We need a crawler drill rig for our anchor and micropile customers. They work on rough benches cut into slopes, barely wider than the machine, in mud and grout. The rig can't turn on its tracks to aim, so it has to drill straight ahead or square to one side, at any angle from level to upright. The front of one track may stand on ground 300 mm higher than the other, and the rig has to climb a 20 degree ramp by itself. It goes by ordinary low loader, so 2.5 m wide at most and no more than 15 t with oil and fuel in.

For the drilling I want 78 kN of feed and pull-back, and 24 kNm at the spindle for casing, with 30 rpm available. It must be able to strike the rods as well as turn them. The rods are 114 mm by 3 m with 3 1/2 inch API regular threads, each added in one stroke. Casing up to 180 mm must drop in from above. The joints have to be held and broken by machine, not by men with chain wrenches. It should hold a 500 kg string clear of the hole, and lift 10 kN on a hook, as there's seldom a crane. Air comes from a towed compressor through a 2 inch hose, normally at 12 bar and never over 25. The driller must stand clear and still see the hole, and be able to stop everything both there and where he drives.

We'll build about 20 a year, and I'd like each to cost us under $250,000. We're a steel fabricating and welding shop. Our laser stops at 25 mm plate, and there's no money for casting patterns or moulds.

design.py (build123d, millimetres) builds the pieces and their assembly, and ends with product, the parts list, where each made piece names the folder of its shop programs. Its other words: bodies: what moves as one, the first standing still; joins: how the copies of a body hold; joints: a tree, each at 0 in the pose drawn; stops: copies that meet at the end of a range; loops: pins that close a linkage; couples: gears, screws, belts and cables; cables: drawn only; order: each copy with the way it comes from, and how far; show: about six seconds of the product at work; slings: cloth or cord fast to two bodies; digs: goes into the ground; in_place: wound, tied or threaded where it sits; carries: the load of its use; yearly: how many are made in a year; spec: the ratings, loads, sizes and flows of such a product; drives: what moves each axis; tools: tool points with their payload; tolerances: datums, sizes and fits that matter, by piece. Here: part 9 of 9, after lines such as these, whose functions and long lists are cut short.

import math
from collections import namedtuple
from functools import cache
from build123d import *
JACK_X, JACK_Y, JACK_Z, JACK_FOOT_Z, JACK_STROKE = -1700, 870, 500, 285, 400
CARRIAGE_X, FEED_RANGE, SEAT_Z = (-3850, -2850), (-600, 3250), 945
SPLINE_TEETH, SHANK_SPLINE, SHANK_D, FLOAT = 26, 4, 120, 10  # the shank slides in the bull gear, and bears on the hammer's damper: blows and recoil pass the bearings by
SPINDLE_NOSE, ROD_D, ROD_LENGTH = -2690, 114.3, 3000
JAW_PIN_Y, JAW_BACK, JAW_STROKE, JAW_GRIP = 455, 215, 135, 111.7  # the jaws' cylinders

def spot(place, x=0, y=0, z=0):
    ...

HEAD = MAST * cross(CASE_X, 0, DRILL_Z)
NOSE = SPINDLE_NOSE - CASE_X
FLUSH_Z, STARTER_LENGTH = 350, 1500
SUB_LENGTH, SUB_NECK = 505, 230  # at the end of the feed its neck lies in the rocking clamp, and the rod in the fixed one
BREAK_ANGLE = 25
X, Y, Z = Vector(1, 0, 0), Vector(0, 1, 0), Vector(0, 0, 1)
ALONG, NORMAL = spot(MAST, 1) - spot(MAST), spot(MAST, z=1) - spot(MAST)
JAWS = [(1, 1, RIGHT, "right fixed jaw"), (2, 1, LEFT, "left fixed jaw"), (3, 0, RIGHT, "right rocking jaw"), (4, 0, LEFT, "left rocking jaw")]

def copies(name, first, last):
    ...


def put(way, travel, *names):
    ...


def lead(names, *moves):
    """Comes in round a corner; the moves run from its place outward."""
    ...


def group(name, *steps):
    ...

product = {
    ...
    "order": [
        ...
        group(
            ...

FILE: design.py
            {"put": ["Feed chain-1"], "in_place": "threaded"},
            put(ALONG, 4340, "Chain guard-1"),
            put(NORMAL, 390, "Bolt M12x45-57", "Bolt M12x45-58"),
            put(-ALONG, 3190, "Drag chain-1"),
            put(-NORMAL, 340, "Bolt M8x25-5", "Bolt M8x25-6"),
            lead(["Nut M8-1", "Nut M8-2"], NORMAL * 15, ALONG * 2930),
            lead(["Bolt M8x30-21"], -NORMAL * 32, -Y * 70),
            lead(["Bolt M8x30-22"], -NORMAL * 32, Y * 880),
            lead(["Nut M8-3", "Nut M8-4"], NORMAL * 15, -Y * 330),
            group(
                "gear case",
                {"put": ["Case ring-1"]},
                put(-NORMAL, 30, "Dowel-5", "Dowel-6"),
                put(-NORMAL, 30, "Case foot-1"),
                put(-NORMAL, 70, *copies("Bolt M24x60", 1, 4)),
                put(-ALONG, 170, "Dowel-1", "Dowel-2"),
                put(ALONG, 170, "Dowel-3", "Dowel-4"),
                put(NORMAL, 40, "Breather-1"),
                put(-Y, 40, "Oil plug-1"),
                put(ALONG, 150, "Front cover-1"),
                put(ALONG, 170, *copies("Bolt M12x80", 1, 10)),
                put(-ALONG, 270, "Bearing shim-2"),
                group(
                    "pinion 1",
                    {"put": ["Pinion-1"]},
                    put(ALONG, 40, "Pinion bearing inner-1", "Pinion bearing outer-1"),
                ),
                put(-ALONG, 270, "@pinion 1"),
                group(
                    "pinion 2",
                    {"put": ["Pinion-2"]},
                    put(ALONG, 40, "Pinion bearing inner-2", "Pinion bearing outer-2"),
                ),
                put(-ALONG, 270, "@pinion 2"),
                group(
                    "pinion 3",
                    {"put": ["Pinion-3"]},
                    put(ALONG, 40, "Pinion bearing inner-3", "Pinion bearing outer-3"),
                ),
                put(-ALONG, 270, "@pinion 3"),
                group(
                    "pinion 4",
                    {"put": ["Pinion-4"]},
                    put(ALONG, 40, "Pinion bearing inner-4", "Pinion bearing outer-4"),
                ),
                put(-ALONG, 270, "@pinion 4"),
                group(
                    "bull gear",
                    {"put": ["Bull gear-1"]},
                    put(-ALONG, 70, "Spindle bearing cone-1", "Spindle bearing cup-1"),
                    put(ALONG, 70, "Spindle bearing cone-2", "Spindle bearing cup-2"),
                ),
                put(-ALONG, 300, "@bull gear"),
                put(-ALONG, 150, "Pinion bearing inner-5", "Pinion bearing outer-5"),
                put(-ALONG, 150, "Pinion bearing inner-6", "Pinion bearing outer-6"),
                put(-ALONG, 150, "Pinion bearing inner-7", "Pinion bearing outer-7"),
                put(-ALONG, 150, "Pinion bearing inner-8", "Pinion bearing outer-8"),
                put(-ALONG, 150, "Bearing shim-1"),
                put(-ALONG, 150, "Rear cover-1"),
                put(-ALONG, 170, *copies("Bolt M12x80", 11, 20)),
                put(-ALONG, 200, "Spindle seal-1"),
                put(ALONG, 200, "Spindle seal-2"),
            ),
            put(NORMAL, 340, "@gear case"),
            put(NORMAL, 460, *copies("Bolt M20x50", 1, 8)),
            put(-ALONG, 2160, "Rotation motor-1", "Rotation motor shaft-1"),
            put(-ALONG, 2060, "Bolt M16x45-17", "Bolt M16x45-18"),
            put(-ALONG, 2160, "Rotation motor-2", "Rotation motor shaft-2"),
            put(-ALONG, 2060, "Bolt M16x45-19", "Bolt M16x45-20"),
            put(-ALONG, 2160, "Rotation motor-3", "Rotation motor shaft-3"),
            put(-ALONG, 2060, "Bolt M16x45-21", "Bolt M16x45-22"),
            put(-ALONG, 2160, "Rotation motor-4", "Rotation motor shaft-4"),
            put(-ALONG, 2060, "Bolt M16x45-23", "Bolt M16x45-24"),
            put(-ALONG, 2030, "Hammer-1"),
            put(-ALONG, 2050, "Bolt M16x50-3", "Bolt M16x50-5"),
            lead(["Bolt M16x50-4", "Bolt M16x50-6"], -ALONG * 52, NORMAL * 110),
            put(ALONG, 4070, "Spindle-1"),
            put(ALONG, 3850, "Flushing swivel-1"),
            put(ALONG, 3870, *copies("Bolt M12x35", 21, 24)),
            put(NORMAL, 60, "Rotation manifold-1"),
            put(NORMAL, 150, "Bolt M12x35-25", "Bolt M12x35-26"),
            put(ALONG, 3510, "Saver sub-1"),
            group(
                "clamp unit",
                group(
                    "mast foot",
                    {"put": ["Foot beam-1"]},
                    put(NORMAL, 260, "Foot flange-1"),
                    put(NORMAL, 400, "Breakout bracket-1"),
                    put(NORMAL, 400, "Breakout bracket-2"),
                    put(NORMAL, 200, "Fixed clamp back-1"),
                    put(NORMAL, 230, "Jaw guide-1"),
                    put(NORMAL, 60, "Jaw guide-2"),
                    put(NORMAL, 230, "Jaw guide-3"),
                    put(NORMAL, 60, "Jaw guide-4"),
                    put(NORMAL, 730, "Fixed clamp front-1"),
                    put(NORMAL, 850, "Mast shoe-1"),
                    put(NORMAL, 590, "Shoe claw-1"),
                    put(NORMAL, 590, "Shoe claw-2"),
                    put(-ALONG, 20, "Pin stop-22", "Pin stop-23", "Pin stop-26"),
                ),
                {"put": ["@mast foot"]},
                group(
                    "right fixed jaw",
                    {"put": ["Jaw rod-1", "Jaw barrel-1"]},
                    put(Y, 30, "Jaw die-1"),
                    put(Y, 100, "Jaw screw-1"),
                ),
                put(-Y, 390, "@right fixed jaw"),
                put(-ALONG, 470, "Pin 60x200-1"),
                put(ALONG, 650, "Cap 60-11"),
                put(ALONG, 670, "Bolt M16x35-29"),
                group(
                    "left fixed jaw",
                    {"put": ["Jaw rod-2", "Jaw barrel-2"]},
                    put(-Y, 30, "Jaw die-2"),
                    put(-Y, 100, "Jaw screw-2"),
                ),
                put(Y, 390, "@left fixed jaw"),
                put(-ALONG, 470, "Pin 60x200-2"),
                put(ALONG, 650, "Cap 60-12"),
                put(ALONG, 670, "Bolt M16x35-30"),
                group(
                    "rocking clamp",
                    group(
                        "rocking clamp body",
                        {"put": ["Rocking clamp plate-1"]},
                        put(NORMAL, 230, "Jaw guide-5"),
                        put(NORMAL, 60, "Jaw guide-6"),
                        put(NORMAL, 230, "Jaw guide-7"),
                        put(NORMAL, 60, "Jaw guide-8"),
                        put(NORMAL, 450, "Rocking clamp plate-2"),
                        put(NORMAL, 40, "Lifting eye-1"),
                        put(NORMAL, 560, "Clamp collar-1"),
                        put(NORMAL, 560, "Clamp collar-2"),
                        put(NORMAL, 450, "Clamp journal-1"),
                        put(NORMAL, 450, "Clamp journal-2"),
                        put(ALONG, 20, "Pin stop-24", "Pin stop-25"),
                        put(-ALONG, 20, "Pin stop-27"),
                    ),
                    {"put": ["@rocking clamp body"]},
                    group(
                        "right rocking jaw",
                        {"put": ["Jaw rod-3", "Jaw barrel-3"]},
                        put(Y, 30, "Jaw die-3"),
                        put(Y, 100, "Jaw screw-3"),
                    ),
                    put(-Y, 390, "@right rocking jaw"),
                    put(ALONG, 270, "Pin 60x200-3"),
                    put(-ALONG, 70, "Cap 60-13"),
                    put(-ALONG, 100, "Bolt M16x35-31"),
                    group(
                        "left rocking jaw",
                        {"put": ["Jaw rod-4", "Jaw barrel-4"]},
                        put(-Y, 30, "Jaw die-4"),
                        put(-Y, 100, "Jaw screw-4"),
                    ),
                    put(Y, 390, "@left rocking jaw"),
                    put(ALONG, 270, "Pin 60x200-4"),
                    put(-ALONG, 70, "Cap 60-14"),
                    put(-ALONG, 100, "Bolt M16x35-32"),
                ),
                put(-ALONG, 300, "@rocking clamp"),
                put(-Y, 210, "Breakout barrel-1", "Breakout rod-1"),
                put(-ALONG, 270, "Pin 60x200-5"),
                put(ALONG, 870, "Cap 60-15"),
                put(ALONG, 900, "Bolt M16x35-33"),
                put(-ALONG, 270, "Pin 60x200-6"),
                put(ALONG, 870, "Cap 60-16"),
                put(ALONG, 900, "Bolt M16x35-34"),
                put(-ALONG, 40, "Clamp bearer-1"),
                put(NORMAL, 150, *copies("Grease nipple", 18, 21)),
            ),
            put(NORMAL, 1020, "@clamp unit"),
            lead([*copies("Bolt M20x65", 1, 6)], -ALONG * 67, NORMAL * 930),
            group(
                "jib and winch",
                group(
                    "jib",
                    {"put": ["Jib base-1"]},
                    put(NORMAL, 270, "Jib side-1"),
                    put(NORMAL, 680, "Jib side-2"),
                    put(Z, 650, "Jib web-1"),
                    put(Z, 50, "Jib cap-1"),
                    put(Y, 20, "Pin stop-28"),
                ),
                {"put": ["@jib"]},
                put(ALONG, 330, "Sheave-1"),
                put(Y, 260, "Pin 40x140-1"),
                put(Y, 110, "Grease nipple-17"),
                put(-Y, 120, "Cap 40-1"),
                put(-Y, 150, "Bolt M16x35-35"),
                put(Z, 920, "Fork arm-1", "Fork arm-2"),
                put(-Y, 210, "Bolt M12x25-21", "Bolt M12x25-22"),
                put(Y, 210, "Bolt M12x25-23", "Bolt M12x25-24"),
                put(Z, 550, "Fork saddle-1"),
                put(-Y, 220, "Bolt M16x35-36"),
                put(Y, 220, "Bolt M16x35-37"),
                put(-Y, 590, "Winch frame-1", "Winch drum-1"),
                put(ALONG, 60, *copies("Bolt M12x35", 27, 30)),
            ),
            put(-Y, 1010, "@jib and winch"),
            lead([*copies("Bolt M16x40", 5, 8)], ALONG * 42, NORMAL * 1470),
            put(-Y, 570, "Slide pad-9", "Slide pad-11"),
            put(Y, 420, "Slide pad-10", "Slide pad-12"),
            put(-Y, 570, "Pad spacer-5", "Pad spacer-7"),
            put(Y, 420, "Pad spacer-6", "Pad spacer-8"),
            put(-Y, 570, "Pad shim-5", "Pad shim-7"),
            put(Y, 420, "Pad shim-6", "Pad shim-8"),
            put(-Y, 570, "Slide pad-13", "Slide pad-15"),
            put(Y, 420, "Slide pad-14", "Slide pad-16"),
            put(-Y, 570, "Grease nipple-26", "Grease nipple-28"),
            put(Y, 420, "Grease nipple-27", "Grease nipple-29"),
            put(-Y, 570, "Keeper-5", "Keeper-7"),
            put(Y, 420, "Keeper-6", "Keeper-8"),
        ),
        put(NORMAL, 260, "@mast"),
        put(NORMAL, 1550, *copies("Bolt M16x80", 13, 24)),
        put(Y, 1190, "Pin 60x134-3"),
        put(-Y, 1050, "Cap 60-17"),
        put(-Y, 1080, "Bolt M16x35-38"),
        put(ALONG, 4370, "Drill rod-1"),
        put(ALONG, 1380, "Starter rod-1"),
    ],
    "show": [
        {"move": {"right track": 180, "left track": 180}, "seconds": 0.8},
        {"move": {"right jack": JACK_FOOT_Z, "left jack": JACK_FOOT_Z, "right stabiliser": -2.5, "left stabiliser": -2.5}, "seconds": 0.6},
        {"move": {"boom lift": 35, "mast tilt": 18}, "seconds": 1.2},
        {"move": {"mast swing": -45, "boom swing": -10}, "seconds": 1},
        {"move": {"mast slide": 700, "winch": 180}, "seconds": 0.6},
        {"move": {"feed": FEED_RANGE[1], "spindle": 1080}, "seconds": 2, "steady": True},
        {"move": {jaw: JAW_GRIP for k, clamp, s, jaw in JAWS}, "seconds": 0.4},
        {"move": {"breakout": BREAK_ANGLE}, "seconds": 0.4},
    ],
    "carries": [{"on": ["Platform grating-1"], "newtons": 1200}],
    # The empty gear case is bolted up, its covers held in line by arbors in two opposite pinion seats; the dowel holes are
    # drilled and reamed from outside, and the four pieces are marked as a set, taken apart and washed.
    "tolerances": {"together": [["Case ring", "Case foot"], ["Case ring", "Front cover"], ["Case ring", "Rear cover"]]},
    "spec": {
        "grams": 12500000,
        "volts": 24,
        "flows": [{"of": "air", "bar": 12, "in": spot(HEAD, 0, 140, FLUSH_Z - FLOAT / 2), "out": spot(HEAD, z=NOSE + SUB_LENGTH + ROD_LENGTH + STARTER_LENGTH - 10), "bore": 22}],
        "loads": [{"joint": "feed", "newtons": 78000}, {"joint": "spindle", "newton_metres": 24000}, {"in": "Oiler shell-1", "bar": 25}, {"in": "Clean out lid-1", "bar": 0.1}, {"in": "Clean out lid-2", "bar": 0.1}],  # the tanks breathe through their fillers
    },
}
